**Hot-swap backup battery module for a 2U storage enclosure**

**Who needs it**
- Data-centre operators. When mains fails, the enclosure must copy its write cache to flash.
- Two modules are fitted. Either must do the job alone while the other is changed live.

**Targets**
- 240 W for 10 minutes into the host's 24 V bus, which runs on 12.5 to 22 V in an outage
- Recharged from that bus in 6 hours
- 100 Wh at most, for easier shipping; 1.6 kg at most
- Cells under 60 °C with 35 °C inlet air; host fans draw air front to rear
- No fire after an overcharge or a short inside the module
- Parts that hold the cells: UL 94 V-0
- UN 38.3 transport tests, with 150 g shock
- Three status lights in front; state reported over SMBus

**Swapping**
- No tools; 40 N at most from the hand, 15 N on any release
- The host's plug resists with up to 150 N over the last 3 mm
- Survives 40 N of hand force against a blocked plug, and a 30 N knock on whatever stands out during a swap

**The bay (fixed; heights from the shell's underside)**
- Inside 81 x 32 mm, bare steel 1.2 mm thick. The module earths to it and closes it against radio interference.
- Right wall: a slot 8 mm long and 14 high, centred at height 17, starts 2.3 mm behind the front edge. Above 25 the wall is cut back 15 mm.
- Blind-mate plug: 40 x 10 mm, two 25 A contacts, four signal contacts, two guide pins. Height 18.5, stop 413.5 mm behind the wall's front edge, up to 0.6 mm off centre.
- 10 mm at most may stand in front of that edge in service.

**Business**
- 20,000 a year, middle price
- We assemble and test electronics. Local suppliers cover machining, sheet metal, castings, plastics, extrusions, rubber, boards and cables.

**Design reasoning**

**What the outage asks of the cells**

240 W for 10 minutes is 40 Wh. The host's 12.5 to 22 V window sets the number of cells in series. Four end at 4 x 3.0 = 12 V, too low. Six reach 25.2 V, above the window and above the 24 V bus. Five run from 21 V down to 15 V, and a simple step-down charger can fill them from the bus.

One string of 2 Ah cells holds 36 Wh, which is too little. Two in parallel hold 18 V x 4 Ah = 72 Wh, well under 100 Wh. I size the current path for 270 W, which is 18 A at 15 V, or 9 A from each 20 A cell.

**Ten cells lying across the shell**

Cells 65 mm long can't stand in a 32 mm bay. Laid lengthwise, only three fit abreast, as four at a cell holder's 20.2 mm pitch need 79 mm and the shell has 78 inside. Ten would then take four ranks, or 260 mm. Laid across at 20.2 mm pitch they take 202 mm. The board sits in front of them, near the lights, and the connector behind.

**A steel box that is also the screen**

The shell is 80 x 30 mm, which leaves 0.5 mm a side in the bay. It is galvanised steel 1 mm thick. About 95,000 mm² of sheet weighs 0.75 kg; at 1.5 mm it would add 0.37 kg and break the mass limit.

The tray's front wall folds up and back into a collar, welded to the side walls. The cover's lip tucks under it, and six side screws hold the cover. Their 0.9 mm heads sit in dimples 1 mm deep, so they don't scrape the bay.

Four stainless fingers a side stand 1.3 mm proud. With the module pushed fully to one side the gap opposite is 1.0 mm, and they still touch. A fabric-over-foam gasket, 2.5 mm high, fills the 2 mm under the floor.

**Moving 150 N with one hand**

A plain pull handle would need the full 150 N. A jacking screw needs a tool or many turns. The bay's slot offers a hold for a lever.

The handle lies across the front and pivots at the right. Its leg is 72 mm from the pivot, and the cam works on the bay wall 6 to 7 mm from it. So seating the plug against 150 N takes about 150 x 7 / 72 = 15 N, before friction. On opening, the lug's corner reaches √(11.2² − 6²) = 9.5 mm behind the pivot, and the slot's rear edge starts at 5.3. The module is pushed out by about 4 mm. The lug pushes at a growing slant, which after 3 mm acts like an arm of about 12 mm, so unplugging against 150 N can take 150 x 12 / 72 = 25 N.

The cam reaches 11 mm from its axis and can't pass the bezel's 7.4 mm bore. It is therefore a separate piece that enters from the side, and the handle drops into it with a hexagon 6 mm across flats. The handle is zinc, for its thin bar and exact hexagon; cam and catch are glass-filled nylon.

The price of the strong lever is abuse. 40 N on the handle against a blocked plug makes 40 x 72 / 6 = 480 N. The rear wall's two folded cheeks lead that into the rear side screws.

**A catch that a pull can't open**

The catch hooks over a tooth on the handle's leg, almost in line with its own pivot, so a pull on the handle hardly turns it. Its spring gives 13 N when shut and 20 N when pressed, 6.3 mm from the pivot. A finger 16 mm out feels 5 to 8 N. A torsion spring then lifts the handle.

**The front face**

The bezel is PC-ABS V0. Its honeycomb has 3.1 mm hexagons at 4.1 mm pitch, which makes its full rows (3.1 / 4.1)² = 57% open. Behind it the steel front wall has 24 holes of 4 mm, which let air in and keep the screen. A clear light pipe brings three board lights down to the legend.

**Holding and joining the cells**

Two identical PC-ABS V0 holders take the cell ends. Each has a post that reaches under the cells and is screwed to the other holder. Four M3 screws through steel sleeves fix the block, so the plastic can't creep under the heads. Foam pads under the cover are squeezed from 6 to 4.4 mm and hold the block down.

Nickel-plated copper strips, 0.4 x 8 mm, join the groups by laser welds. They are narrower than the cells' 13 mm vent recess, so gas gets out beside them. Fibre rings keep the plus strips off the cans, and a fibre sheet lies between the cells and the wires taped above them.

**Faults**

The board's monitor opens the switches on overvoltage, undervoltage, overcurrent or heat. An independent protector melts a heated fuse if a group overcharges. A 25 A blade fuse breaks a short beyond it. For a short ahead of it, the link strips neck down from 3.2 to 0.6 mm².

**A plug that finds the host**

The rear connector floats 1.3 mm each way on shoulder screws. Two slide pads of glass-filled nylon, 1.5 mm thick, sit under the rear of the floor and keep the shell from dropping in the bay. Their edges are bevelled to ride over its sill. Minus mates first and the presence contact last, so on removal the output is off before the power contacts part.

**Making 20,000 a year**

- Tray, cover, fingers and bus strips come from progressive dies, with one thickness per piece and reliefs at the bends. Clinch nuts and standoffs give the thin sheet its threads.
- Bezel, cam, catch, holders, slide pads and light pipe are moulded, with draft.
- The handle is die cast, then drilled and plated.
- Liners, rings, barrier, foam pads and legend are cut with steel-rule dies.
- Pins are headed from wire; springs are coiled.
- Cells, connector, gasket, thermistors, screws, nuts, sleeves and standoffs are bought.

**Order of assembly**

1. Clinch the cheek nuts, fold up the rear wall, weld the collar and fingers, and press in the standoffs.
2. Build the bezel with light pipe, legend, catch, cam and handle. Slide its claw behind the front wall and drive two screws from behind.
3. Line the tray; fit the connector with its leads, then the board.
4. Build the cell block on the bench: cells, holders, strips with the power leads already welded on, side liners, thermistors, barrier and sense wires.
5. Screw in the block and plug in the harnesses, the cells last.
6. Fit the cover with its nuts, liner and foam pads, tuck its lip under the collar, lower it and drive six screws. Stick on the gasket and the slide pads, program and test.

**Check against the brief**

- *240 W for 10 minutes:* to be tested. 72 Wh against 40 leaves room for losses and ageing.
- *Either module alone, the other changed live:* to be tested under load with the host. Each is sized for the full 240 W.
- *12.5 to 22 V:* met at the cells, 15 to 21 V; the drop to the plug is to be measured.
- *Recharge in 6 h:* to be tested. 4 Ah at 1 A takes 4 h, and the taper brings it to about 5.
- *100 Wh, 1.6 kg:* met, 72 Wh and 1.4 kg.
- *Cells under 60 °C:* to be tested. At 240 W about 14 W is lost; over 10 minutes that warms 450 g of cells by some 21 K with no air at all. The rear slots, 226 mm² in all, are the tightest point for air.
- *No fire after overcharge or short:* missed at the sense wires, to be tested for the rest. The sense wires have no fuses of their own and rely on sleeves and the barrier. Before release, each of the six must get a small fuse right at its strip, so that a chafed wire can't burn. Their place has to be worked out: five of the wires leave the sleeve only 13 mm before their strip, which is short for a leaded fuse with two insulated joints, so the wires must be laid anew.
- *V-0 cell holders:* met by the PC-ABS V0 holders; the foam pads that press on them are cut from silicone foam of a V-0 grade.
- *UN 38.3:* to be tested.
- *Lights and SMBus:* provided; to be tested with the host.
- *40 N hand force:* to be tested. The plug takes about 15 N going in and up to 25 N coming out; friction, the catch, the fingers and the gasket come on top.
- *No tools:* met; catch and handle are worked by hand.
- *15 N release:* met with no pull on the handle, 5 to 8 N; to be tested while the handle is pulled, as friction at the hook then adds to it.
- *3 mm of plug travel:* met on the way out, about 3.8 mm with the module pushed away from the slotted wall. Missed on the way in: the lug enters the slot freely only while the module stands at least 3.8 to 4.5 mm out, depending on its side play. By hand it slides on to the plug at 3 mm, where the lug hits the wall behind the slot. A stop that holds the module far enough out until the handle turns must be worked out.
- *Blocked plug:* to be tested at 480 N.
- *30 N knock:* the open handle's bar sees about 125 MPa, roughly 0.6 of yield; the bezel's bores are to be tested.
- *Bay:* met, 80 x 30 mm in 81 x 32, and 31.5 mm high over the slide pads.
- *Plug:* depth met, alignment to be tested. The nose ends 413.4 mm behind the wall's front edge, as it should. The plug can be 0.6 mm off, and the shell's own play comes on top. Without the slide pads that would be 0.5 mm sideways and 2 mm in height at the rear, or 2.1 mm aslant, and the float would have to cover 2.7 mm. The pads cut the height play to 0.5 mm, which makes 0.7 mm aslant. The float of 1.3 mm covers 0.6 + 0.7 = 1.3 mm, with nothing to spare; at 0.8 mm the guide pins would have to shift the shell too. The connector can start 1.3 + 1.3 = 2.6 mm off the plug, and its sockets' 6 mm mouths reach 3 mm from their axis. That leaves only 0.4 mm beside the middle of a guide pin's tip, so it must still be checked that the host's pins enter.
- *10 mm in front:* met with the handle shut, 4.5 mm.
- *Earthing and interference:* contact is met on three sides; screening is to be tested.
- *Middle price:* not costed.

Two smaller compromises remain. The handle's free end can sag 0.6 mm in its play, so the grille and catch are kept lower than its bar. And the pressed catch clears the tooth by only about 0.6 mm.

The model doesn't yet have the six sense-wire fuses and the stop for the way in that are needed before release.

design.py (build123d, millimetres) builds the pieces and their assembly, and ends with product, the parts list, where each made piece names the folder of its shop programs. Its other words: bodies: what moves as one, the first standing still; joins: how the copies of a body hold; joints: a tree, each at 0 in the pose drawn; after: joints that move first; holds_by: the pair that keeps a setting, or hand, or load; stops: copies that meet at the end of a range; springs: their two ends; order: each copy with the way it comes from, and how far; show: about six seconds of the product at work; stands: false if it is held, hung or bolted down; mounted: what a wall, door or bench holds; part_of: the larger machine; yearly: how many are made in a year; spec: the ratings, loads, sizes and flows of such a product; turn: leaves its place by turning; tools: tool points with their payload; harnesses: wires and cables with their ends, holds and runs, cut to length. Part 1 of 2:

FILE: design.py
"""Hot-swap lithium-ion backup battery module: 5S2P of 18650 cells, 18 V, 4 Ah, 15 A.

It charges itself at 1 A from the host's 24 V battery bus, and feeds that bus when it sags.
"""
from math import cos, radians, sin, sqrt, tan

from build123d import *

# Sizes run from the middle of the tray's lower front edge: x across, y to the rear, z up.

# Shell; its left side, with screws and fingers, mirrors the right
WIDTH, HEIGHT, LENGTH = 80, 30, 385
HALF = WIDTH / 2
SHEET, BEND_R = 1, 1
BEND_ZONE = SHEET + BEND_R
CEILING = HEIGHT - SHEET
UNDER_COVER = CEILING - 0.3
SEAM, COVER_PLAY, SCREWED_PLAY = 0.05, 0.2, 0.1  # gaps: laser seams, round the cover, between screwed sheets
COLLAR_Y, COVER_Y, WALL_STEP_Y, WALL_Z = 16.5, 17, 51, 24
WALL_FRONT, WALL_TOP, WALL_REAR, RELIEF = SHEET + SEAM, CEILING - SEAM, LENGTH + 3, 3
FINGER_Z = [5 + 6.5 * i for i in range(4)]
FINGERS_MID = sum(FINGER_Z) / len(FINGER_Z)
WINDOW_Y, WINDOW = 11.25, (9.5, 4)
JIG_Y, JIG_D = 20.5, 2.5
JIG_Z = [FINGERS_MID + 8 * i for i in (-1, 0, 1)]
BEND_SLOT_Y, BEND_SLOT_L = 24.5, 2.5
SCREW_Y, SCREW_Z, DIMPLE_D, DIMPLE_HOLE = (37.5, 192, 373.5), 18, 6.2, 3.6  # flush heads on flat seats
M3, M3_CLEAR, CLINCH_D, WASHER_T = 3, 3.4, 4.2, 0.5
SERVICE_HOLE, SERVICE_D = (-5, 47), 6
POST_X, BOARD_POST_Y = 31.5, (32.5, 146)  # press-in standoffs, their flush heads
REAR_HALF, CHEEK_Y, CHEEK_Z = 34, SCREW_Y[-1] - 4.8, 7  # rear wall, with two cheeks for the rear side screws
AIR_D, AIR_PITCH = 4, 6  # air holes in both end walls
AIR_Z = [6.5 + AIR_PITCH * i for i in range(4)]
FRONT_AIR = [(AIR_PITCH * (i - 3.5), z) for i in range(8) for z in AIR_Z[1:]]
REAR_AIR, REAR_AIR_L = [(AIR_PITCH * i, 7) for i in range(-5, 6)], 6
LIP_HALF, LIP_Y, LIP_STEP_Y, LIP_RELIEF_Y = 35.3, 12, 19, 20.5
JOGGLE = SHEET / tan(radians(30))
FLANGE_STEP_Z, FLANGE_Z = 23.5, 13  # the cover's flanges step in behind the dimples
FLANGE_NOTCH = (26, 26.5)  # and clear the finger strips
GASKET_Y, GASKET_W, GASKET_H = 15.5, 13, 2.5  # free until the bay squeezes it
SLIDE_X, SLIDE_Y, SLIDE_R, SLIDE_T = 24, 373, 8, 1.5  # pads that leave the rear 0.5 of play in the bay's height

# Middle lines of the bent sheet
FLOOR_MID, TOP_MID, WALL_MID = SHEET / 2, HEIGHT - SHEET / 2, HALF - SHEET / 2
FLANGE_MID, JOGGLE_MID = WALL_MID - SHEET - COVER_PLAY, WALL_MID - 2 * SHEET - SCREWED_PLAY
CHEEK_MID, LIP_MID = JOGGLE_MID - SHEET - SCREWED_PLAY, TOP_MID - SHEET - COVER_PLAY
TRAY_SIDE = [(0, FLOOR_MID), (WALL_MID, FLOOR_MID), (WALL_MID, HEIGHT)]
TRAY_FRONT = [(RELIEF, FLOOR_MID), (SHEET / 2, FLOOR_MID), (SHEET / 2, TOP_MID), (COLLAR_Y, TOP_MID)]
TRAY_REAR = [(LENGTH - RELIEF, FLOOR_MID), (LENGTH - SHEET / 2, FLOOR_MID), (LENGTH - SHEET / 2, UNDER_COVER)]
TRAY_CHEEK = [(0, LENGTH - SHEET / 2), (CHEEK_MID, LENGTH - SHEET / 2), (CHEEK_MID, CHEEK_Y)]
TRAY_WALL = [(RELIEF, RELIEF, 0.5), (WALL_FRONT, RELIEF, 0.5), (WALL_FRONT, WALL_TOP, 2), (COVER_Y, WALL_TOP, 0.5),
             (COVER_Y, HEIGHT, 0.5), (WALL_STEP_Y, HEIGHT, 1), (WALL_STEP_Y, WALL_Z, 0.5), (WALL_REAR, WALL_Z, 3)]
COVER_SIDE = [(0, TOP_MID), (FLANGE_MID, TOP_MID), (FLANGE_MID, FLANGE_STEP_Z), (JOGGLE_MID, FLANGE_STEP_Z - JOGGLE), (JOGGLE_MID, FLANGE_Z)]
COVER_LIP = [(LIP_RELIEF_Y, TOP_MID), (LIP_STEP_Y, TOP_MID), (LIP_STEP_Y - JOGGLE, LIP_MID), (LIP_Y, LIP_MID)]
COVER_FLAT = FLANGE_MID + SHEET / 2 - BEND_ZONE

# Grounding fingers, free until the bay presses them in; from the middle jig hole on the wall's inner face: (y, outward)
FINGER_T, FINGER_R, FINGER_W, SPINE = 0.15, 1, 3, 3.5
FINGER = [(SPINE, -FINGER_T / 2), (-5, -FINGER_T / 2), (-11.2, 2.4), (-13.5, 0.3)]

# Bezel
DRAFT, LEAST_DRAFT = 1, 0.6
SLOPE = tan(radians(DRAFT))
FACE_Y, BROW_Y, NOSE_Y, PLENUM_Y = -16, -11, -23, -13
HANDLE_Z, STEP_Z, NOTCH_Z, WALL = 27, 26.7, 26, 2
VENT_TOP, PADDLE_TOP = 26.2, 25.8  # the handle's bar passes over both when it sags 0.6 in its play
VENT_HALF, VENT_Z, VENT_SUNK = 25, 10.7, 0.5
RAIL_Z = VENT_TOP - 1.4  # a rail behind the honeycomb's open top row ties it to the brow
HEX_AF, HEX_PITCH, HEX_MID_Z = 3.1, 4.1, 18.8
LEGEND, LEGEND_Z, FILM = (45, 7.5), 5.5, 0.25
LIGHT_X, LIGHT_Z, LIGHT_D = [-9.8 + 8.2 * i for i in (-1, 0, 1)], 4, 2
LED_Z, LED_HOLE = 6.6, 3
BEZEL_SCREWS, PILOT_D, PILOT_DEPTHS = [(-29, 24), (29, 24)], 2.4, (14, 10)
CLAW_X, CLAW_Z, CLAW, CLAW_LIP, CLAW_T = 31.7, 9.6, (4.5, 5.6), 2, 2.5  # slides to the right behind the front shield
CLAW_SLOT, CLAW_SLOT_X = (CLAW[0] + CLAW_LIP + 0.3, CLAW[1] + 0.3), CLAW_X - (CLAW[0] + CLAW_LIP) / 2
BLOCK_NOSE = [(38.8, NOSE_Y, 0.8), (41.8, -21, 0.8), (41.4, -19.4, 0.5), (40.1, -18.6, 0.5)]

# Handle, cam and catch
PIVOT, SWING = (34.5, -13.5), 80
CATCH_PIVOT, CATCH_SWING = (-36, -5.2), 10
PIN_D, PIN_HEAD_D, PIN_HEAD_H, END_PLAY = 2, 2.8, 0.8, 0.3  # pressed until the tip meets a flat anvil under the bezel, which sets the play
PIN_TIGHT, PIN_DRILLED, PIN_RUN, PIN_SEAT = 1.95, 2.1, 2.2, 3  # the knurled tip passes the running bores and bites in the tight one
JOURNAL_D, DRIVE_AF, DRIVE_R, DRIVE_Z = 7.2, 6, 0.6, 14.5  # the handle turns the cam by a hexagon
CAM_Z, LUG_Z, CAM_HUB_R, CAM_BACK = (12.3, 21.7), (14.5, 20.1), 5.2, 3.5
CAM_FRONT = -2.7  # pulls on a straight bay edge 2.3 wide, between this face and the nose
CAM_PARTING = sum(LUG_Z) / 2
KNUCKLE_Z, NOTCH_R, CAM_ROOM_R = (7, 9), 5.9, CAM_HUB_R + 0.3
POCKET_FRONT = [(PIVOT[0], PIVOT[1] - CAM_ROOM_R), (44, PIVOT[1] - CAM_ROOM_R - 0.2)]
NOTCH = [*POCKET_FRONT, (44, -2.6), (PIVOT[0], PIVOT[1] + CAM_ROOM_R)]
WAIST = [(44, -2.8), (36, -7.7), (38, -11, 2), (38.6, -15.5, 3), (42, -19.5)]
LEG_FRONT_Y, LEG_REAR_Y, LEG_Z, HOOK_Y = -22.3, -10, 0.3, -16.5
TOOTH_X, TOOTH_Y = -35.5, HOOK_Y + 0.3
CATCH_ARM, CATCH_PARTING, CATCH_SEAT_Y = 3, 13.5, -2.2
SPRING_Y, SPRING_D, SPRING_WIRE, SPRING_FITTED = -11.5, 5, 0.7, 6.5  # catch spring
SPRING_X = CATCH_PIVOT[0] + CATCH_ARM
COIL_R, COIL_WIRE, COIL_PITCH, COIL_WRAP, COIL_LEGS = 4, 0.7, 0.72, 1640, (4.1, 5.3)  # handle spring
TANG_R, TANG_L = 1.4, 1.6  # its upper leg turns up into the cam's coring
COIL_RISE, COIL_TURN, COIL_ROOF = COIL_PITCH * COIL_WRAP / 360, -35, CAM_Z[0] + 1
COIL_TOP = COIL_ROOF - 0.45

# Cell block
CELL_D, CELL_L, CELL_SHOULDER, CELL_PITCH, CELLS = 18.4, 65, 64.9, 20.2, 10  # flat-top cell 18650
RING_D, RING_BORE, RING_T = 17.6, 13, 0.25
POCKET_D, POCKET_DEPTH, HOLDER_LIP, HOLDER_HALF = 18.66, 10, 1.2, 11  # cell holder 18650: the bore at its seat
SEAT_X = CELL_SHOULDER + RING_T - CELL_L / 2
MOUTH_X, HOLDER_X = SEAT_X - POCKET_DEPTH, SEAT_X + HOLDER_LIP
BLOCK_Y, CELL_Z = 255, SHEET + FILM + HOLDER_HALF  # the holders stand on the floor's liner
CELL_Y, CELL_TOP = [CELL_PITCH * (i - (CELLS - 1) / 2) for i in range(CELLS)], CELL_Z + CELL_D / 2
PLUS_SIDE = [1 if i // 2 % 2 else -1 for i in range(CELLS)]
VALLEY_Z, TIE_Y, TIE_D, TIE_SEAT, TIE_SCREW = 7.7, 3 * CELL_PITCH, 5.5, 2.5, (2.2, 9.5)
EAR_Y, EAR_T, EAR_R, SLEEVE_D = BLOCK_Y - BOARD_POST_Y[1], 6, 4.3, 5
POSTS = [(s * POST_X, y) for y in (*BOARD_POST_Y, BLOCK_Y + EAR_Y) for s in (-1, 1)]
BUS_T, BUS_R, BUS_W, WELD_D, FUSE_LINK = 0.4, 0.4, 8, 4, (8, 1.5)
BUS_X = CELL_L / 2 + BUS_T
END_Y, LINK_Y = -4 * CELL_PITCH, (-CELL_PITCH, 3 * CELL_PITCH)
END_STRIP, LINK_STRIP = (2, 0, 12), (4, -CELL_PITCH, 5)  # cells, place and width of the tab
TAB_Z, TAB_L, TAB_HOLE, TAB_HOLE_IN = HOLDER_HALF + 1.5, 9.5, 1.2, 2
BUS = [(BUS_T / 2, 0), (BUS_T / 2, TAB_Z), (-TAB_L, TAB_Z)]
LINER_HALF, LINER_Y, LINER_HOLE = 37, (COVER_Y, LENGTH - 4), 4.6
LINER = [(LINER_HALF, LINER_Y[0], 2), (LINER_HALF, CHEEK_Y - 1.5, 1), (REAR_HALF - 0.5, CHEEK_Y + 1.5, 1), (REAR_HALF - 0.5, LINER_Y[1], 2)]
UPPER_LINER, SIDE_LINER, BARRIER, DIE_CUT_R = (70, 204, FILM), (199, 20.4, FILM), (44, 196, FILM), 1
GAS_SLOT, GAS_SLOTS = (10, 3), [(y, s * (BUS_W + 3) / 2) for y in CELL_Y for s in (-1, 1)]
PAD, PAD_X, PAD_SEAT = (10, 50, 6), 28.2, 1.1
SENSOR_D, SENSOR_L, SENSOR_X, SENSOR_CELLS = 4, 10, 1, (8, 4)  # each lies in the valley behind that cell, on two groups
SENSOR_Y = [CELL_Y[c - 1] + CELL_PITCH / 2 for c in SENSOR_CELLS]
SENSOR_Z = CELL_Z + sqrt((CELL_D + SENSOR_D) ** 2 - CELL_PITCH ** 2) / 2
SENSE_X, PLUS_X, POWER_X, HEAT_X = 18, -11.5, 5, 12  # the wires' lanes on the barrier
LEAD_WINDOW, LEAD_WINDOWS = (8, 10), [(HEAT_X, y) for y in SENSOR_Y]

# Board and rear connector
BOARD_Z, BOARD_T = 4, 2
EAR_Z = BOARD_Z + BOARD_T
BOARD_HALF, BOARD_Y, BAY_HALF, BAY_Y = 36, (3, 150), 22, 104
BOARD = [(BOARD_HALF, BOARD_Y[0], 1), (BOARD_HALF, BOARD_Y[1], 1), (BAY_HALF, BOARD_Y[1], 1), (BAY_HALF, BAY_Y, 2)]
PLUG, PLUG_Z, PLUG_FLANGE, CUP_L, GUIDE_X = (40, 10), 18.5, 4, 3, 15
PLUG_SCREWS = [(s * 29, 1.5) for s in (-1, 1)]  # above the axis, so that it fits only one way up
FLOAT, SHOULDER_D, SHOULDER_L = 1.3, 4, SHEET + 0.1  # it floats each way on two shoulder screws
PLUG_Y, PLUG_WINDOW, FLOAT_HOLE = LENGTH - SHOULDER_L, (PLUG[0] + 2 * FLOAT, PLUG[1] + 2 * FLOAT), SHOULDER_D + 2 * FLOAT
POWER_PINS, SIGNAL_PITCH, SIGNAL_Z = [(-8, 0), (8, 0)], 2, -2
SIGNAL_PINS = [(SIGNAL_PITCH * (i - 1.5), SIGNAL_Z) for i in range(4)]
VOLTS, AMPS, END_VOLTS = 18, 15, 15
END_AMPS = VOLTS * AMPS / END_VOLTS


def outline(corners):
    """A face from corners (x, y) or (x, y, radius)."""
    face = Face(Wire.make_polygon([c[:2] for c in corners]))
    for x, y, radius in (c for c in corners if len(c) == 3):
        face = face.fillet_2d(radius, [face.vertices().sort_by_distance((x, y, 0))[0]])
    return face


def mirrored(half):
    """The right half of a row of corners with its left half before it."""
    return [(-x, *rest) for x, *rest in reversed(half)] + list(half)


def bent(line, thickness=SHEET, radius=BEND_R):
    """The section of a sheet that is bent along its middle line."""
    with BuildSketch() as section:
        with BuildLine():
            FilletPolyline(*line, radius=radius + thickness / 2)
        trace(line_width=thickness)
    return section.sketch


def drafted(plan, parting, *ends, angle=DRAFT):
    """A plan drawn from its parting plane to each end's z, with draft."""
    with BuildPart() as body:
        for z in ends:
            with BuildPart() as half:
                with BuildSketch(Plane.XY.offset(parting)):
                    add(plan)
                extrude(amount=z - parting)
                draft(half.faces().filter_by(Plane.XY, reverse=True), Plane.XY.offset(parting), angle if z > parting else -angle)
    return body.part


def turned(point, angle, centre=(0, 0)):
    """Where a point, given from a centre, lies after a turn about it."""
    c, s = cos(radians(angle)), sin(radians(angle))
    return centre[0] + point[0] * c - point[1] * s, centre[1] + point[0] * s + point[1] * c


def at_y(y):
    """An (x, z) sketch plane that faces the front."""
    return Plane.XZ.offset(-y)


def side_screw_planes(x, places=SCREW_Y):
    """A plane that faces outward at each side screw, x from the middle."""
    return [Plane((s * x, y, SCREW_Z), z_dir=(s, 0, 0)) for s in (1, -1) for y in places]


def make_tray():
    with BuildPart() as tray:
        with BuildSketch(at_y(WALL_REAR)):
            add(bent(mirrored(TRAY_SIDE[1:])))
        extrude(amount=WALL_REAR)
        with BuildSketch(Plane.YZ):
            add(outline([(RELIEF, 0), *TRAY_WALL, (WALL_REAR, 0)]))
            with Locations([(WINDOW_Y, z) for z in FINGER_Z]):
                RectangleRounded(*WINDOW, 0.5, mode=Mode.SUBTRACT)
            with Locations([(JIG_Y, z) for z in JIG_Z]):
                Circle(JIG_D / 2, mode=Mode.SUBTRACT)
        extrude(amount=WIDTH, both=True, mode=Mode.INTERSECT)
        with BuildSketch():
            with Locations((0, LENGTH + RELIEF)):
                Rectangle(WIDTH - 2 * BEND_ZONE, 4 * RELIEF)
            with Locations([(s * HALF, BEND_SLOT_Y) for s in (-1, 1)]):
                Rectangle(2 * BEND_ZONE, BEND_SLOT_L)
        extrude(amount=BEND_ZONE, mode=Mode.SUBTRACT)
        # Front shield and collar; a laser weld to each side wall carries the cam's pull, drawn without its bead
        with BuildSketch(Plane.YZ):
            add(bent(TRAY_FRONT))
        extrude(amount=HALF, both=True)
        with Locations([(s * HALF, 0, 0) for s in (-1, 1)]):
            Box(2 * RELIEF, 2 * RELIEF, 2 * RELIEF, mode=Mode.SUBTRACT)
        with BuildSketch(at_y(SHEET)):
            with Locations(FRONT_AIR):
                Circle(AIR_D / 2)
            with Locations(BEZEL_SCREWS):
                Circle(M3_CLEAR / 2)
            with Locations([(x - CLAW_LIP / 2, LED_Z) for x in LIGHT_X]):
                SlotCenterToCenter(CLAW_LIP, LED_HOLE)
            with Locations((CLAW_SLOT_X, CLAW_Z)):
                RectangleRounded(*CLAW_SLOT, 0.5)
        extrude(amount=SHEET, mode=Mode.SUBTRACT)
        # Rear wall; its cheeks lead the mating force into the rear side screws
        with BuildSketch(Plane.YZ):
            add(bent(TRAY_REAR))
        extrude(amount=REAR_HALF, both=True)
        with BuildSketch(Plane.XY.offset(CHEEK_Z)):
            add(bent(mirrored(TRAY_CHEEK[1:])))
        extrude(amount=UNDER_COVER - CHEEK_Z)
        with Locations(side_screw_planes(CHEEK_MID, SCREW_Y[-1:])):
            Cylinder(CLINCH_D / 2, SHEET, mode=Mode.SUBTRACT)
        with BuildSketch(at_y(LENGTH)):
            with Locations(REAR_AIR):
                SlotOverall(REAR_AIR_L, AIR_D, rotation=90)
            with Locations((0, PLUG_Z)):
                RectangleRounded(*PLUG_WINDOW, 2)
                with Locations(PLUG_SCREWS):
                    Circle(FLOAT_HOLE / 2)
        extrude(amount=SHEET, mode=Mode.SUBTRACT)
        # Dimples that sink the side screws
        for x, mode in ((WALL_MID - SHEET, Mode.ADD), (WALL_MID, Mode.SUBTRACT)):
            with Locations(side_screw_planes(x)):
                Cone(DIMPLE_D / 2, DIMPLE_D / 2 + SHEET, SHEET, mode=mode)
        with Locations(side_screw_planes(WALL_MID - SHEET)):
            Cylinder(DIMPLE_HOLE / 2, SHEET, mode=Mode.SUBTRACT)
        with BuildSketch():
            with Locations(POSTS):
                Circle(CLINCH_D / 2)
            with Locations(SERVICE_HOLE):
                Circle(SERVICE_D / 2)
        extrude(amount=SHEET, mode=Mode.SUBTRACT)
    return tray.part


def make_cover():
    with BuildPart() as cover:
        with BuildSketch(at_y(LENGTH)):
            add(bent(mirrored(COVER_SIDE[1:])))
        extrude(amount=LENGTH - COVER_Y)
        with Locations((0, *FLANGE_NOTCH)):
            Box(WIDTH, HEIGHT, HEIGHT, align=(Align.CENTER, Align.MAX, Align.MAX), mode=Mode.SUBTRACT)
        # The lip steps down under the collar
        with BuildSketch():
            RectangleRounded(2 * COVER_FLAT, 2 * LIP_RELIEF_Y, 0.5)
        extrude(amount=HEIGHT, mode=Mode.SUBTRACT)
        with BuildSketch(Plane.YZ):
            add(bent(COVER_LIP))
        extrude(amount=LIP_HALF, both=True)
        # Holes for the clinch nuts; the rear screws pass through to the tray's cheeks
        for d, places in ((CLINCH_D, SCREW_Y[:-1]), (DIMPLE_HOLE, SCREW_Y[-1:])):
            with Locations(side_screw_planes(JOGGLE_MID, places)):
                Cylinder(d / 2, SHEET, mode=Mode.SUBTRACT)
    return cover.part


def make_finger_strip():
    with BuildPart() as strip:
        with BuildSketch(Plane.YZ):
            add(bent(FINGER, FINGER_T, FINGER_R))
        extrude(amount=HEIGHT / 2, both=True)
        with BuildSketch():
            Rectangle(FINGER_Z[-1] - FINGER_Z[0] + FINGER_W, 2 * SPINE)
            with Locations([(z - FINGERS_MID, 0) for z in FINGER_Z]):
                Rectangle(FINGER_W, 2 * JIG_Y)
            with Locations([(z - FINGERS_MID, 0) for z in JIG_Z]):
                Circle(JIG_D / 2, mode=Mode.SUBTRACT)
        extrude(amount=5, both=True, mode=Mode.INTERSECT)
    return strip.part


def side_pocket(plan, low, high, side):
    """A room that opens to one side of the bezel; its floor and roof have draft from the pin outward."""
    x = (PIVOT if side > 0 else CATCH_PIVOT)[0]
    reach, slope = 10 * side, 10 * tan(radians(LEAST_DRAFT))
    with BuildPart() as pocket:
        with BuildSketch():
            add(plan)
        extrude(amount=HEIGHT)
        with BuildSketch(at_y(1)):
            add(outline([(x - reach, low + slope), (x + reach, low - slope), (x + reach, high + slope), (x - reach, high - slope)]))
        extrude(amount=HEIGHT, mode=Mode.INTERSECT)
    return pocket.part


def bezel_hollow():
    """The air plenum, corings and screw pilots in the bezel's back."""
    with BuildPart() as hollow:
        with BuildSketch(Plane.XZ):
            add(outline([(-30, WALL, 1), (27, WALL, 1), (27, 20), (26, 21), (26, HANDLE_Z + 1, 1), (-26, HANDLE_Z + 1, 1),
                         (-26, 21, 1), (-30, 21, 1)]))
        extrude(amount=-PLENUM_Y, taper=DRAFT)
        with BuildSketch(Plane((-30, PLENUM_Y, CATCH_PARTING), x_dir=(1, 0, 0), z_dir=(0, 1, 0))):
            RectangleRounded(9.6, 8, 1)
        extrude(amount=5.5, taper=DRAFT, mode=Mode.SUBTRACT)
        with BuildSketch(Plane((0, PLENUM_Y, HEIGHT), x_dir=(1, 0, 0), z_dir=(0, 1, 0))):
            Rectangle(WIDTH, 2 * (HEIGHT - RAIL_Z))
        extrude(amount=BROW_Y + WALL - PLENUM_Y, taper=DRAFT, mode=Mode.SUBTRACT)
        for x, z, size, depth in ((35.6, 4.4, (4.8, 4.4), 3.8), (27.6, 16.2, (4.2, 7), 6.8), (35.3, 26, (5.6, 4), 4),
                                  (28.9, 4.4, (5.6, 4.4), 16.8)):
            with BuildSketch(Plane.XZ), Locations((x, z)):
                RectangleRounded(*size, 1)
            extrude(amount=depth, taper=DRAFT)
        for place, depth in zip(BEZEL_SCREWS, PILOT_DEPTHS):
            with BuildSketch(Plane.XZ), Locations(place):
                Circle(PILOT_D / 2)
            extrude(amount=depth, taper=LEAST_DRAFT)
    return hollow.part


def bezel_pockets():
    """The rooms for the cam, its spring and the catch, and the coring under the lower knuckle."""
    with BuildSketch() as cam_room:  # its slanted wall ends the handle's swing
        with Locations(PIVOT):
            Circle(CAM_ROOM_R)
        add(outline([*POCKET_FRONT, (44, -1.2), turned((11.6, CAM_BACK), SWING, PIVOT), turned((0, CAM_BACK), SWING, PIVOT)]))
    with BuildSketch() as spring_room:
        with Locations(PIVOT):
            Circle(CAM_ROOM_R)
        add(outline(NOTCH))
    coring = outline([(34.5, -18.5), (44, -18.7), *WAIST[:2], (36, -10.5), (37.5, -12), (37.5, -16), (34.5, -16.8)])
    catch_room = outline([(-42, CATCH_SEAT_Y + 0.05), turned((CATCH_ARM, 2.4), CATCH_SWING, CATCH_PIVOT),
                          turned((CATCH_ARM, -13), CATCH_SWING, CATCH_PIVOT), (-42, -18)])  # and this one the catch's
    return [side_pocket(cam_room.sketch, CAM_Z[0] - 0.3, CAM_Z[1] + 0.3, 1), side_pocket(spring_room.sketch, KNUCKLE_Z[1], CAM_Z[0], 1),
            side_pocket(coring, WALL, KNUCKLE_Z[0], 1), side_pocket(catch_room, HEIGHT - HANDLE_Z, HANDLE_Z, -1)]


def make_bezel():
    with BuildSketch() as notch:  # clears the handle's nose as it swings
        with Locations(PIVOT):
            Circle(NOTCH_R)
        add(outline(NOTCH))
    with BuildPart() as bezel:
        with BuildSketch():
            add(outline([(-HALF, 0), (-HALF, LEG_REAR_Y + 0.1), (-37.3, LEG_REAR_Y), (-36.6, BROW_Y - 0.2),
                         turned((CATCH_ARM, -6.8), CATCH_SWING, CATCH_PIVOT), (-31, FACE_Y), (VENT_HALF, FACE_Y),
                         (VENT_HALF + 0.1, -17.8, 0.5), *BLOCK_NOSE, (39.4, -16, 3), (HALF, -11, 3), (HALF, 0)]))
        extrude(amount=HEIGHT)
        # Step and notch for the handle
        with BuildSketch(Plane.XY.offset(HEIGHT)), Locations((0, BROW_Y)):
            Rectangle(2 * WIDTH, HEIGHT, align=(Align.CENTER, Align.MAX))
        extrude(amount=STEP_Z - HEIGHT, taper=DRAFT, mode=Mode.SUBTRACT)
        with BuildSketch(Plane.YZ.offset(VENT_HALF)):
            add(outline([(BROW_Y, HEIGHT), (BROW_Y - (HEIGHT - VENT_TOP) * SLOPE, VENT_TOP),
                         (NOSE_Y, VENT_TOP - (BROW_Y - NOSE_Y) * SLOPE), (NOSE_Y, HEIGHT)]))
        extrude(amount=-WIDTH, mode=Mode.SUBTRACT)
        add(drafted(notch.sketch, HEIGHT, NOTCH_Z), mode=Mode.SUBTRACT)
        with BuildSketch():
            add(outline(WAIST))
        extrude(amount=KNUCKLE_Z[1], mode=Mode.SUBTRACT)
        for pocket in bezel_pockets():
            add(pocket, mode=Mode.SUBTRACT)
        add(bezel_hollow(), mode=Mode.SUBTRACT)
        with BuildSketch(Plane((SPRING_X, SPRING_Y, CATCH_PARTING), z_dir=(1, 0, 0))):
            Circle(SPRING_D / 2 + 0.3)
        extrude(amount=SPRING_FITTED, taper=DRAFT, mode=Mode.SUBTRACT)
        # Claw
        with BuildSketch(Plane.XZ), Locations((CLAW_X - CLAW[0] / 2, CLAW_Z)):
            RectangleRounded(*CLAW, 0.5)
        extrude(amount=-SHEET - SEAM)
        with BuildSketch(at_y(SHEET + SEAM)), Locations((CLAW_SLOT_X + CLAW_LIP, CLAW_Z)):
            RectangleRounded(CLAW[0] + CLAW_LIP, CLAW[1], 0.5)
        extrude(amount=-CLAW_T)
        with BuildSketch(at_y(SHEET + SEAM + CLAW_T)), Locations((CLAW_X - CLAW[0] / 2, CLAW_Z)):
            Circle(1)
        extrude(amount=10, taper=LEAST_DRAFT, mode=Mode.SUBTRACT)
        # Honeycomb
        with BuildSketch(at_y(FACE_Y)) as field, Locations((0, VENT_Z)):
            Rectangle(2 * VENT_HALF, HANDLE_Z - VENT_Z, align=(Align.CENTER, Align.MIN))
        extrude(amount=-VENT_SUNK, mode=Mode.SUBTRACT)
        with BuildSketch(at_y(PLENUM_Y)):
            for row in range(-2, 3):
                with Locations((0, HEX_MID_Z + row * HEX_PITCH * cos(radians(30)))), GridLocations(HEX_PITCH, 0, 12 + row % 2, 1):
                    RegularPolygon(HEX_AF / 2, 6, major_radius=False, rotation=30)
            add(field.sketch_local, mode=Mode.INTERSECT)
        extrude(amount=PLENUM_Y - FACE_Y, mode=Mode.SUBTRACT)
        # Legend recess and light holes
        with BuildSketch(at_y(FACE_Y)), Locations((0, LEGEND_Z)):
            RectangleRounded(LEGEND[0] + 0.6, LEGEND[1] + 0.6, 0.8)
        extrude(amount=-FILM, mode=Mode.SUBTRACT)
        with BuildSketch(at_y(PLENUM_Y)), Locations([(x, LIGHT_Z) for x in LIGHT_X]):
            Circle(LIGHT_D / 2)
        extrude(amount=PLENUM_Y - FACE_Y, mode=Mode.SUBTRACT)
        # Bores for the handle's journal and both pins
        for centre, d, low, high in bezel_bores():
            with BuildSketch(Plane.XY.offset(low)), Locations(centre):
                Circle(d / 2)
            extrude(amount=high - low, mode=Mode.SUBTRACT)
    return bezel.part


def bezel_bores():
    """Centre, diameter, from z, to z."""
    return [(PIVOT, JOURNAL_D + 0.2, CAM_Z[1], HEIGHT), (CATCH_PIVOT, PIN_RUN, STEP_Z, HEIGHT),
            (CATCH_PIVOT, PIN_SEAT, HEIGHT - PIN_HEAD_H, HEIGHT),
            *[(p, d, 0, z) for p in (PIVOT, CATCH_PIVOT) for d, z in ((PIN_TIGHT, KNUCKLE_Z[1] + 1), (PIN_HEAD_D, 0.3))]]


def hexagon(across):
    with BuildSketch() as section:
        RegularPolygon(across / 2, 6, major_radius=False)
        fillet(section.vertices(), DRIVE_R)
    return section.sketch


def make_handle():
    leg_outside = [(-37.5, LEG_REAR_Y), (-HALF, LEG_REAR_Y, 0.6), (-HALF, LEG_FRONT_Y, 3)]
    with BuildPart() as handle:
        add(drafted(outline([*leg_outside, (-35, LEG_FRONT_Y, 50), (0, NOSE_Y, 1000), *BLOCK_NOSE,
                             (HALF, -17, 0.5), (39.4, -15.3, 0.5), (HALF, -12.7, 0.8), (37.4, -9.8, 3),
                             (33, -9.6, 3), (30.6, BROW_Y - 0.7, 1), (-36.8, BROW_Y - 0.7, 0.5)]), HANDLE_Z, HEIGHT, angle=2 * DRAFT))
        fillet(handle.edges().group_by(Axis.Z)[-1], 0.3)
        add(drafted(outline([*leg_outside, (-35.8, LEG_FRONT_Y, 0.6), (-35.8, -20.8, 0.5), (-37.5, -19.7, 0.5)]), HANDLE_Z, LEG_Z, angle=LEAST_DRAFT))
        # Tooth for the catch, ramped at its back
        add(drafted(outline([(-38.5, TOOTH_Y), (TOOTH_X, TOOTH_Y), (TOOTH_X, TOOTH_Y + 1), (-38.5, -11)]), HANDLE_Z, CAM_Z[0], angle=LEAST_DRAFT))
        # Journal and hexagon
        with BuildSketch(Plane((*PIVOT, HANDLE_Z), x_dir=(1, 0, 0), z_dir=(0, 0, -1))):
            Circle(JOURNAL_D / 2)
        extrude(amount=HANDLE_Z - CAM_Z[1], taper=LEAST_DRAFT)
        with BuildSketch(Plane((*PIVOT, CAM_Z[1]), x_dir=(1, 0, 0), z_dir=(0, 0, -1))):
            add(hexagon(DRIVE_AF))
        extrude(amount=CAM_Z[1] - DRIVE_Z, taper=DRAFT)
        with Locations((*PIVOT, HEIGHT)):
            CounterBoreHole(PIN_DRILLED / 2, PIN_SEAT / 2, PIN_HEAD_H + END_PLAY)
    return handle.part


def make_cam():
    with BuildSketch() as lobe:
        Circle(CAM_HUB_R)
        add(outline([(0, CAM_FRONT), (7.6, CAM_FRONT, 2.5), (9.3, -0.2, 4), (9.3, CAM_BACK, 1.5), (0, CAM_BACK)]))
    underside = Plane((0, 0, COIL_ROOF), x_dir=(1, 0, 0), z_dir=(0, 0, -1))
    with BuildPart() as cam:
        add(drafted(lobe.sketch, CAM_PARTING, *CAM_Z))
        add(drafted(outline([(8, 0.4), (11, 0.8, 0.4), (11, 2.6, 0.4), (8, 3)]), CAM_PARTING, *LUG_Z))
        # Recess, leg groove and arbor for the handle spring, socket and coring
        with BuildSketch(Plane.XY.offset(CAM_Z[0]).rotated((0, 0, COIL_TURN))):
            Circle(CAM_HUB_R + 0.1)
            with Locations((0, COIL_R + COIL_WIRE / 2)):
                Rectangle(COIL_LEGS[0] + TANG_R, 2.2, align=(Align.MIN, Align.MAX))
        extrude(amount=COIL_ROOF - CAM_Z[0], mode=Mode.SUBTRACT)
        with BuildSketch(underside):
            Circle(COIL_R - 0.5)
        extrude(amount=COIL_ROOF - KNUCKLE_Z[1] - 0.05, taper=DRAFT)
        with BuildSketch(underside.offset(COIL_ROOF - CAM_Z[1])):
            add(hexagon(DRIVE_AF + 0.1))
        extrude(amount=CAM_Z[1] - DRIVE_Z + 0.2, taper=DRAFT, mode=Mode.SUBTRACT)
        with BuildSketch(Plane.XY.offset(CAM_Z[0])), Locations((6.5, 0)):
            Circle(1.1)
        extrude(amount=CAM_Z[1] - CAM_Z[0] - WALL, taper=DRAFT, mode=Mode.SUBTRACT)
        Cylinder(PIN_RUN / 2, 2 * HEIGHT, mode=Mode.SUBTRACT)
    return cam.part


def make_catch():
    x, y = CATCH_PIVOT
    paddle = [(-35, HOOK_Y), (-37, HOOK_Y), (-37, HOOK_Y - 0.8), (-35, -21.2, 0.5), (-29.5, -19.6, 3.5), (-27.3, NOSE_Y, 0.6),
              (-25.3, NOSE_Y, 0.6), (-25.3, -21.8, 1), (-28.5, -17.9, 3), (SPRING_X, -17.9, 0.8)]
    with BuildSketch() as plan:
        add(outline([(-35, y), *paddle, (SPRING_X, y - 1), (x + 2, y)]))
        with Locations(CATCH_PIVOT):
            Circle(2.7)
        # The heel rests on the bezel
        add(outline([(-39.3, CATCH_SEAT_Y, 0.3), (-39.3, y + 1, 0.3), (x, y - 1), (x, y + 2.5)]))
    with BuildPart() as catch:
        add(drafted(plan.sketch, CATCH_PARTING, LEG_Z, STEP_Z, angle=LEAST_DRAFT))
        with Locations((x, BROW_Y - 1.6, HEIGHT - HANDLE_Z + 0.1)):
            Box(20, 20, 5, align=(Align.CENTER, Align.MIN, Align.MAX), mode=Mode.SUBTRACT)
        # The paddle is lower than the hub, and ramped under the handle's bar
        with BuildSketch(Plane.YZ):
            add(outline([(BROW_Y + 2, HANDLE_Z), (BROW_Y + 0.5, PADDLE_TOP), (NOSE_Y + 1.5, PADDLE_TOP), (NOSE_Y - 0.5, PADDLE_TOP - 0.8),
                         (NOSE_Y - 0.5, HANDLE_Z)]))
        extrude(amount=-HALF, mode=Mode.SUBTRACT)
        # Spigot for the spring
        with BuildSketch(Plane((SPRING_X - 0.5, SPRING_Y, CATCH_PARTING), z_dir=(1, 0, 0))):
            Circle(1.6)
        extrude(amount=2, taper=10)
        with BuildSketch(mode=Mode.PRIVATE) as bore, Locations(CATCH_PIVOT):
            Circle(PIN_RUN / 2)
        add(drafted(bore.sketch, CATCH_PARTING, 0, HEIGHT, angle=-LEAST_DRAFT), mode=Mode.SUBTRACT)
    return catch.part


def pin_profile():
    r, neck = PIN_D / 2, HEIGHT - PIN_HEAD_H
    return [(0, 0), (r - 0.2, 0), (r, 0.4), (r, neck), (PIN_HEAD_D / 2, neck), (PIN_HEAD_D / 2, HEIGHT - 0.2),
            (PIN_HEAD_D / 2 - 0.2, HEIGHT), (0, HEIGHT)]


def revolved(profile):
    with BuildPart() as part:
        with BuildSketch(Plane.XZ):
            add(outline(profile))
        revolve(axis=Axis.Z)
    return part.part


def tube(outer, bore, length):
    return revolved([(bore / 2, 0), (outer / 2, 0), (outer / 2, length), (bore / 2, length)])


def make_pin():
    return revolved(pin_profile())


def make_catch_spring():
    return tube(SPRING_D, SPRING_D - 2 * SPRING_WIRE, SPRING_FITTED)


def make_handle_spring():
    """The upper leg lies in the cam's groove and hooks into its coring, the lower lies on the bezel."""
    with BuildPart() as spring:
        with BuildSketch(Plane.XZ), Locations((COIL_R, -COIL_RISE / 2)):
            Rectangle(COIL_WIRE + 0.02, COIL_RISE + COIL_WIRE + 0.02)
        revolve(axis=Axis.Z)
        for angle, z, leg in ((0, 0, COIL_LEGS[0]), (COIL_WRAP, -COIL_RISE, -COIL_LEGS[1])):
            with BuildSketch(Plane((*turned((0, COIL_R), angle), z), z_dir=(*turned((1, 0), angle), 0))):
                Circle(COIL_WIRE / 2)
            extrude(amount=leg)
        with BuildLine(at_y(COIL_R)):
            bend = JernArc((COIL_LEGS[0], 0), (1, 0), TANG_R, 90)
            PolarLine(bend @ 1, TANG_L, 90)
        with BuildSketch(Plane((COIL_LEGS[0], COIL_R, 0), z_dir=(1, 0, 0))):
            Circle(COIL_WIRE / 2)
        sweep()
    return spring.part


def make_light_pipe():
    """Three guides on a bridge, from the board's LEDs down to the windows; shut in between bezel and front shield."""
    bridge_y, mid = -1.5, 5.3
    with BuildPart() as pipe:
        with BuildSketch(Plane.XZ), Locations((LIGHT_X[1], mid)):
            Rectangle(LIGHT_X[2] - LIGHT_X[0] + 4, 6)
        extrude(amount=-bridge_y, taper=DRAFT)
        for x in LIGHT_X:
            with BuildSketch(at_y(bridge_y)), Locations((x, mid)):
                Rectangle(3, 5.6)
            with BuildSketch(at_y(PLENUM_Y)), Locations((x, LIGHT_Z)):
                Rectangle(2.5, 2.5)
            loft()
        with BuildSketch(at_y(PLENUM_Y)), Locations([(x, LIGHT_Z) for x in LIGHT_X]):
            Circle(LIGHT_D / 2 - 0.1)
        extrude(amount=PLENUM_Y - FACE_Y)
        with BuildSketch(Plane.XZ), Locations([(x, LED_Z) for x in LIGHT_X]):
            Circle(LED_HOLE / 2 - 0.2)
        extrude(amount=0.4 - BOARD_Y[0])
    return pipe.part


def make_legend():
    with BuildPart() as legend:
        with BuildSketch():
            RectangleRounded(*LEGEND, 0.5)
            with Locations([(x, LIGHT_Z - LEGEND_Z) for x in LIGHT_X]):
                Circle(LIGHT_D / 2 + 0.1, mode=Mode.SUBTRACT)
        extrude(amount=FILM)
    return legend.part


def make_cell_holder():
    """The right one, about the middle of the cell block."""
    ear_mid = EAR_Z + EAR_T / 2 - CELL_Z
    post, seat = (TIE_Y, -VALLEY_Z), (-TIE_Y, -VALLEY_Z)
    valleys = [(CELL_PITCH * (i - CELLS // 2), s * VALLEY_Z) for i in range(1, CELLS) for s in (-1, 1)]
    with BuildPart() as holder:
        for reach in (MOUTH_X - POST_X, HOLDER_X - POST_X):
            with BuildSketch(Plane.YZ.offset(POST_X)):
                RectangleRounded(CELLS * CELL_PITCH + 2, 2 * HOLDER_HALF, 9)
                with Locations((0, HOLDER_HALF)):
                    RectangleRounded(PAD[1] + 4, 2 * PAD_SEAT, 0.5)
            extrude(amount=reach, taper=LEAST_DRAFT)
        for reach, length in ((-7, 15), (EAR_R, 13)):
            with BuildSketch(Plane.YZ.offset(POST_X)), Locations([(s * (EAR_Y + EAR_R - length / 2), ear_mid) for s in (-1, 1)]):
                RectangleRounded(length, EAR_T, 0.5)
            extrude(amount=reach, taper=LEAST_DRAFT)
        with BuildSketch(Plane.YZ.offset(MOUTH_X)):
            with GridLocations(CELL_PITCH, 0, CELLS, 1):
                Circle(POCKET_D / 2 + POCKET_DEPTH * tan(radians(LEAST_DRAFT)))
            with Locations([v for v in valleys if v not in (post, seat)]):
                Circle(1.9)
            with Locations([(s * (EAR_Y - 5.5), ear_mid) for s in (-1, 1)]):
                Circle(1.2)
        extrude(amount=POCKET_DEPTH, taper=LEAST_DRAFT, mode=Mode.SUBTRACT)
        # A tie post reaches under the cells to the other holder, whose screw is sunk far below the strips
        with BuildSketch(Plane.YZ.offset(MOUTH_X)), Locations(post):
            Circle(TIE_D / 2)
        extrude(amount=-2 * MOUTH_X, taper=LEAST_DRAFT)
        for place, x, d, depth in ((post, -MOUTH_X, 1.8, 9), (post, HOLDER_X, 3.6, -21),
                                   (seat, HOLDER_X, 4.6, MOUTH_X + TIE_SEAT - HOLDER_X), (seat, MOUTH_X, 2.4, TIE_SEAT)):
            with BuildSketch(Plane.YZ.offset(x)), Locations(place):
                Circle(d / 2)
            extrude(amount=depth, taper=LEAST_DRAFT, mode=Mode.SUBTRACT)
        # The bus strips lie between the lips
        with BuildSketch(Plane.YZ.offset(SEAT_X)):
            Rectangle(CELLS * CELL_PITCH - 5, RING_BORE)
            for places, (_, tab_y, tab_w) in (([END_Y], END_STRIP), (LINK_Y, LINK_STRIP)):
                with Locations([(y + tab_y, HOLDER_HALF) for y in places]):
                    Rectangle(tab_w + 1, HOLDER_HALF)
        extrude(amount=HOLDER_LIP, mode=Mode.SUBTRACT)
        with Locations([(POST_X, s * EAR_Y, ear_mid) for s in (-1, 1)]):
            Cylinder(SLEEVE_D / 2, 2 * EAR_T, mode=Mode.SUBTRACT)
    return holder.part


def bus_strip(cells, tab_y, tab_w):
    """Narrower than the cells' vents, and welded to each in a dimple; the sense wire hooks into the tab's hole."""
    with BuildPart() as strip:
        with BuildSketch(Plane.YZ):
            RectangleRounded((cells - 1) * CELL_PITCH + BUS_W, BUS_W, 2)
        extrude(amount=BUS_T)
        with BuildSketch(at_y(tab_y)):
            add(bent(BUS, BUS_T, BUS_R))
        extrude(amount=tab_w / 2, both=True)
        with Locations((TAB_HOLE_IN - TAB_L, tab_y, TAB_Z)):
            Cylinder(TAB_HOLE / 2, BUS_T, mode=Mode.SUBTRACT)
        for x, mode in ((-BUS_T / 2, Mode.ADD), (BUS_T / 2, Mode.SUBTRACT)):
            with Locations(Plane.YZ.offset(x)), GridLocations(CELL_PITCH, 0, cells, 1):
                Cone(WELD_D / 2, WELD_D / 2 + BUS_T, BUS_T, mode=mode)
    return strip.part


def make_link_strip():
    """The neck between its two groups is a fuse link, for shorts ahead of the board's fuse."""
    with BuildPart() as strip:
        add(bus_strip(*LINK_STRIP))
        with BuildSketch(Plane.YZ), GridLocations(0, BUS_W + FUSE_LINK[1], 1, 2):
            RectangleRounded(FUSE_LINK[0], BUS_W, 1)
        extrude(amount=BUS_T, mode=Mode.SUBTRACT)
    return strip.part


def make_end_strip():
    return bus_strip(*END_STRIP)


def make_terminal_ring():
    return tube(RING_D, RING_BORE, RING_T)


def make_lower_liner():
    with BuildPart() as liner:
        with BuildSketch():
            add(outline(mirrored(LINER)))
            with Locations(POSTS):
                Circle(LINER_HOLE / 2, mode=Mode.SUBTRACT)
            with Locations(SERVICE_HOLE):
                Circle(SERVICE_D / 2, mode=Mode.SUBTRACT)
        extrude(amount=FILM)
    return liner.part


def slab(width, length, thickness, window=None, places=()):
    with BuildPart() as part:
        with BuildSketch():
            RectangleRounded(width, length, DIE_CUT_R)
            if window:
                with Locations(places):
                    RectangleRounded(*window, DIE_CUT_R, mode=Mode.SUBTRACT)
        extrude(amount=thickness)
    return part.part


def make_upper_liner():
    return slab(*UPPER_LINER)


def make_side_liner():
    """Covers the strips; its slots let vent gas out into the air way along the shell."""
    return slab(*SIDE_LINER, GAS_SLOT, GAS_SLOTS)


def make_cell_barrier():
    """Lies between the cells and all wires."""
    return slab(*BARRIER, LEAD_WINDOW, LEAD_WINDOWS)


def make_foam_pad():
    return slab(*PAD)


def make_slide_pad():
    """Bevelled all round, so that it rides over the bay's sill."""
    return revolved([(0, 0), (SLIDE_R, 0), (SLIDE_R - SLIDE_T, SLIDE_T), (0, SLIDE_T)])


def make_main_board():
    with BuildPart() as board:
        with BuildSketch():
            add(outline(mirrored(BOARD)))
            with Locations(POSTS[:4]):
                Circle(M3_CLEAR / 2, mode=Mode.SUBTRACT)
        extrude(amount=BOARD_T)
    return board.part


# Bought parts
def make_cell():
    r, vent, cap = CELL_D / 2, RING_BORE / 2, 4
    return revolved([(0, 0), (r - 0.4, 0), (r, 0.5), (r, CELL_SHOULDER - 0.5), (r - 0.4, CELL_SHOULDER), (vent, CELL_SHOULDER),
                     (vent, CELL_L - 1.3), (cap, CELL_L - 1.3), (cap, CELL_L), (0, CELL_L)])


def make_gasket():
    with BuildPart() as gasket:
        with BuildSketch(Plane.YZ):
            add(outline(mirrored([(0.3, 0.7 - GASKET_H), (1.5, -GASKET_H, 2), (GASKET_W / 2 - 1, -GASKET_H, 2.5), (GASKET_W / 2, 0)])))
        extrude(amount=HALF, both=True)
    return gasket.part


def make_rear_connector():
    with BuildPart() as connector:
        with BuildSketch(Plane.XZ):
            RectangleRounded(*PLUG, 2)
        extrude(amount=-11)
        chamfer(connector.faces().sort_by(Axis.Y)[-1].edges(), 1.5)
        with Locations([Plane((s * GUIDE_X, 11, 0), z_dir=(0, 1, 0)) for s in (-1, 1)]):
            CounterSinkHole(1.5, 3, 9)
        with BuildSketch(Plane.XZ):
            RectangleRounded(2 * PLUG_SCREWS[1][0] + 8, PLUG[1] + 2, 2)
            with Locations(PLUG_SCREWS):
                Circle(M3 / 2, mode=Mode.SUBTRACT)
        extrude(amount=PLUG_FLANGE)
        for pins, d in ((POWER_PINS, 3), (SIGNAL_PINS, 1)):
            for y, length, mode in ((-PLUG_FLANGE, CUP_L, Mode.ADD), (11, 9, Mode.SUBTRACT)):
                with BuildSketch(at_y(y)), Locations(pins):
                    Circle(d / 2)
                extrude(amount=length, mode=mode)
    return connector.part


def make_thermistor():
    return revolved([(0, 0), (SENSOR_D / 2, 0), (SENSOR_D / 2, SENSOR_L, 1.5), (0, SENSOR_L)])


def make_clinch_nut():
    return revolved([(M3 / 2, -0.9), (CLINCH_D / 2, -0.9), (CLINCH_D / 2, 0), (3.15, 0), (3.15, 1.5), (M3 / 2, 1.5)])


def make_hexalobular_screw(length, head_height, head_r=2.75):
    with BuildPart() as screw:
        add(revolved([(0, -length), (M3 / 2, -length), (M3 / 2, 0), (head_r, 0), (head_r, head_height, head_height / 3), (0, head_height)]))
        with BuildSketch(Plane.XY.offset(head_height)):
            Circle(1.2)
            with PolarLocations(1.3, 6):
                Circle(0.42, mode=Mode.SUBTRACT)
        extrude(amount=-1.3, mode=Mode.SUBTRACT)
    return screw.part


def make_shoulder_screw():
    return make_hexalobular_screw(SHOULDER_L + PLUG_FLANGE, 1.8, 5) + Pos(Z=-SHOULDER_L) * tube(SHOULDER_D, M3, SHOULDER_L)


def make_pan_screw(d, length):
    head_r, head_height = 0.9 * d + 0.1, 0.8 * d
    with BuildPart() as screw:
        add(revolved([(0, -length), (d / 2, -length, 0.4), (d / 2, 0), (head_r, 0), (head_r, head_height, 1.3), (0, head_height)]))
        with BuildSketch(Plane.XY.offset(head_height)), PolarLocations(0, 2, angular_range=180):
            Rectangle(head_r, d / 5)
        extrude(amount=-d / 2, mode=Mode.SUBTRACT)
    return screw.part


def at(x, y, z):
    """A place in the product, whose z = 0 is the gasket's underside."""
    return (x, y, z + GASKET_H)

if __name__ == "__main__":
    home = Pos(at(0, 0, 0))
    sides = [Pos(at(0, BLOCK_Y, CELL_Z)) * Rot(Z=turn) for turn in (0, 180)]
    cell_places = [Pos(at(-s * CELL_L / 2, BLOCK_Y + y, CELL_Z)) * Rot(Y=90 * s) for y, s in zip(CELL_Y, PLUS_SIDE)]
    cell, ring, holder, link, end = make_cell(), make_terminal_ring(), make_cell_holder(), make_link_strip(), make_end_strip()
    fingers, pin, pad, side_screw = make_finger_strip(), make_pin(), make_foam_pad(), make_hexalobular_screw(4, 0.9)
    short_screw, long_screw, tapping_screw = make_pan_screw(M3, 5), make_pan_screw(M3, 12), make_hexalobular_screw(8, 2)
    nut = Pos(Z=-SHEET / 2) * Rot(X=180) * make_clinch_nut()
    assembly = Compound(children=[
        home * make_tray(),  # Tray-1
        home * make_cover(),  # Cover-1
        *[Pos(at(s * (HALF - SHEET), JIG_Y, FINGERS_MID)) * Rot(Y=90 * s) * fingers for s in (1, -1)],  # Finger strip
        Pos(at(0, GASKET_Y, 0)) * make_gasket(),  # EMI gasket-1
        *[Pos(at(s * SLIDE_X, SLIDE_Y, 0)) * Rot(X=180) * make_slide_pad() for s in (1, -1)],  # Slide pad
        home * make_bezel(),  # Bezel-1
        home * make_handle(),  # Handle-1
        Pos(at(*PIVOT, 0)) * make_cam(),  # Cam-1
        home * make_catch(),  # Catch-1
        *[Pos(at(*p, 0)) * pin for p in (PIVOT, CATCH_PIVOT)],  # Pin
        Pos(at(SPRING_X, SPRING_Y, CATCH_PARTING)) * Rot(Y=90) * make_catch_spring(),  # Catch spring-1
        Pos(at(*PIVOT, COIL_TOP)) * Rot(Z=COIL_TURN) * make_handle_spring(),  # Handle spring-1
        home * make_light_pipe(),  # Light pipe-1
        Pos(at(0, FACE_Y + FILM, LEGEND_Z)) * Rot(X=90) * make_legend(),  # Legend-1
        *[place * cell for place in cell_places],  # Cell
        *[place * Pos(Z=CELL_SHOULDER) * ring for place in cell_places],  # Terminal ring
        *[side * holder for side in sides],  # Cell holder
        *[side * Pos(MOUTH_X + TIE_SEAT, -TIE_Y, -VALLEY_Z) * Rot(Y=90) * make_pan_screw(*TIE_SCREW) for side in sides],  # Tie screw
        *[side * Pos(BUS_X, y) * link for side in sides for y in LINK_Y],  # Link strip
        *[side * Pos(BUS_X, END_Y) * end for side in sides],  # End strip
        *[Pos(at(SENSOR_X, BLOCK_Y + y, SENSOR_Z)) * Rot(Y=-90) * make_thermistor() for y in SENSOR_Y],  # Thermistor
        Pos(at(0, BLOCK_Y, CELL_TOP)) * make_cell_barrier(),  # Cell barrier-1
        Pos(at(0, 0, SHEET)) * make_lower_liner(),  # Lower liner-1
        Pos(at(0, BLOCK_Y, CEILING - FILM)) * make_upper_liner(),  # Upper liner-1
        *[side * Plane.YZ.offset(HOLDER_X).location * make_side_liner() for side in sides],  # Side liner
        *[Pos(at(s * PAD_X, BLOCK_Y, CEILING - FILM - PAD[2])) * pad for s in (1, -1)],  # Foam pad
        Pos(at(0, 0, BOARD_Z)) * make_main_board(),  # Main board-1
        Pos(at(0, PLUG_Y, PLUG_Z)) * make_rear_connector(),  # Rear connector-1
        *[Pos(at(*p, 0)) * tube(CLINCH_D, M3, BOARD_Z) for p in POSTS[:4]],  # Board standoff
        *[Pos(at(*p, 0)) * tube(CLINCH_D, M3, EAR_Z) for p in POSTS[4:]],  # Holder standoff
        *[Pos(at(*p, EAR_Z)) * short_screw for p in POSTS[:2]],  # Board screw
        *[Pos(at(*p, EAR_Z)) * tube(SLEEVE_D, 3.2, EAR_T) for p in POSTS[2:]],  # Ear sleeve
        *[Pos(at(*p, EAR_Z + EAR_T)) * tube(7, 3.2, WASHER_T) for p in POSTS[2:]],  # Holder washer
        *[Pos(at(*p, EAR_Z + EAR_T + WASHER_T)) * long_screw for p in POSTS[2:]],  # Holder screw
        *[Pos(at(x, LENGTH, PLUG_Z + z)) * Rot(X=-90) * make_shoulder_screw() for x, z in PLUG_SCREWS],  # Connector screw
        *[Pos(at(x, SHEET, z)) * Rot(X=-90) * tapping_screw for x, z in BEZEL_SCREWS],  # Bezel screw
        *[home * plane.location * nut for plane in side_screw_planes(JOGGLE_MID, SCREW_Y[:-1])],  # Cover nut
        *[home * plane.location * nut for plane in side_screw_planes(CHEEK_MID, SCREW_Y[-1:])],  # Cheek nut
        *[home * plane.location * side_screw for plane in side_screw_planes(HALF - SHEET, SCREW_Y[:-1])],  # Side screw
        *[home * plane.location * make_hexalobular_screw(5, 0.9) for plane in side_screw_planes(HALF - SHEET, SCREW_Y[-1:])],  # Cheek screw
    ])


def copies(name, count):
    return [f"{name}-{i + 1}" for i in range(count)]


def made(name, material, finish, **more):
    return {name: {"folder": name.lower().replace(" ", "_"), "material": material, "finish": finish, **more}}


# The six strips from the pack's minus to its plus: copy, side, y of the tab
TAPS = [(strip, (-1) ** k, BLOCK_Y + (-1) ** k * y) for k, (strip, y) in enumerate((
    ("End strip-1", END_Y), ("Link strip-4", LINK_Y[1] + LINK_STRIP[1]), ("Link strip-1", LINK_Y[0] + LINK_STRIP[1]),
    ("Link strip-3", LINK_Y[0] + LINK_STRIP[1]), ("Link strip-2", LINK_Y[1] + LINK_STRIP[1]), ("End strip-2", END_Y)))]
UP, DOWN, RIGHT, LEFT, BACK, FRONT = (0, 0, 1), (0, 0, -1), (1, 0, 0), (-1, 0, 0), (0, 1, 0), (0, -1, 0)
TAB_TOP, LEAD_D, CORE_D = CELL_Z + TAB_Z + BUS_T / 2, 4.6, 2.3
SENSE_COLOURS = ("black", "brown", "orange", "yellow", "blue", "red")
SIGNALS = (("SMBC", "white"), ("SMBD", "blue"), ("PRESENT", "grey"), ("SMBALERT", "violet"))
IN_TRAY = {"after": "Holder screw-1"}


def tapes(name, cells, x, d, **more):
    """Tape that holds a bundle d across on the barrier, over each of these cells."""
    return {f"{name}{c}": {"by": "tape", "on": "Cell barrier-1", "at": at(x, BLOCK_Y + CELL_Y[c - 1], CELL_TOP + FILM + d / 2),
                           "along": BACK, **more} for c in cells}


def plug(ref, **more):
    return {"board": "Main board-1", "ref": ref, **IN_TRAY, **more}


def on_tab(tap, by, x, y, d, out):
    """A conductor d across on a strip's tab."""
    strip, side, tab_y = TAPS[tap]
    return {"on": strip, "by": by, "at": at(side * x, tab_y + y, TAB_TOP + d / 2), "out": (side * out[0], out[1], 0)}


def in_cup(x, z, **more):
    return {"on": "Rear connector-1", "by": "solder", "at": at(x, PLUG_Y - PLUG_FLANGE - CUP_L, PLUG_Z + z), "out": FRONT, **more}
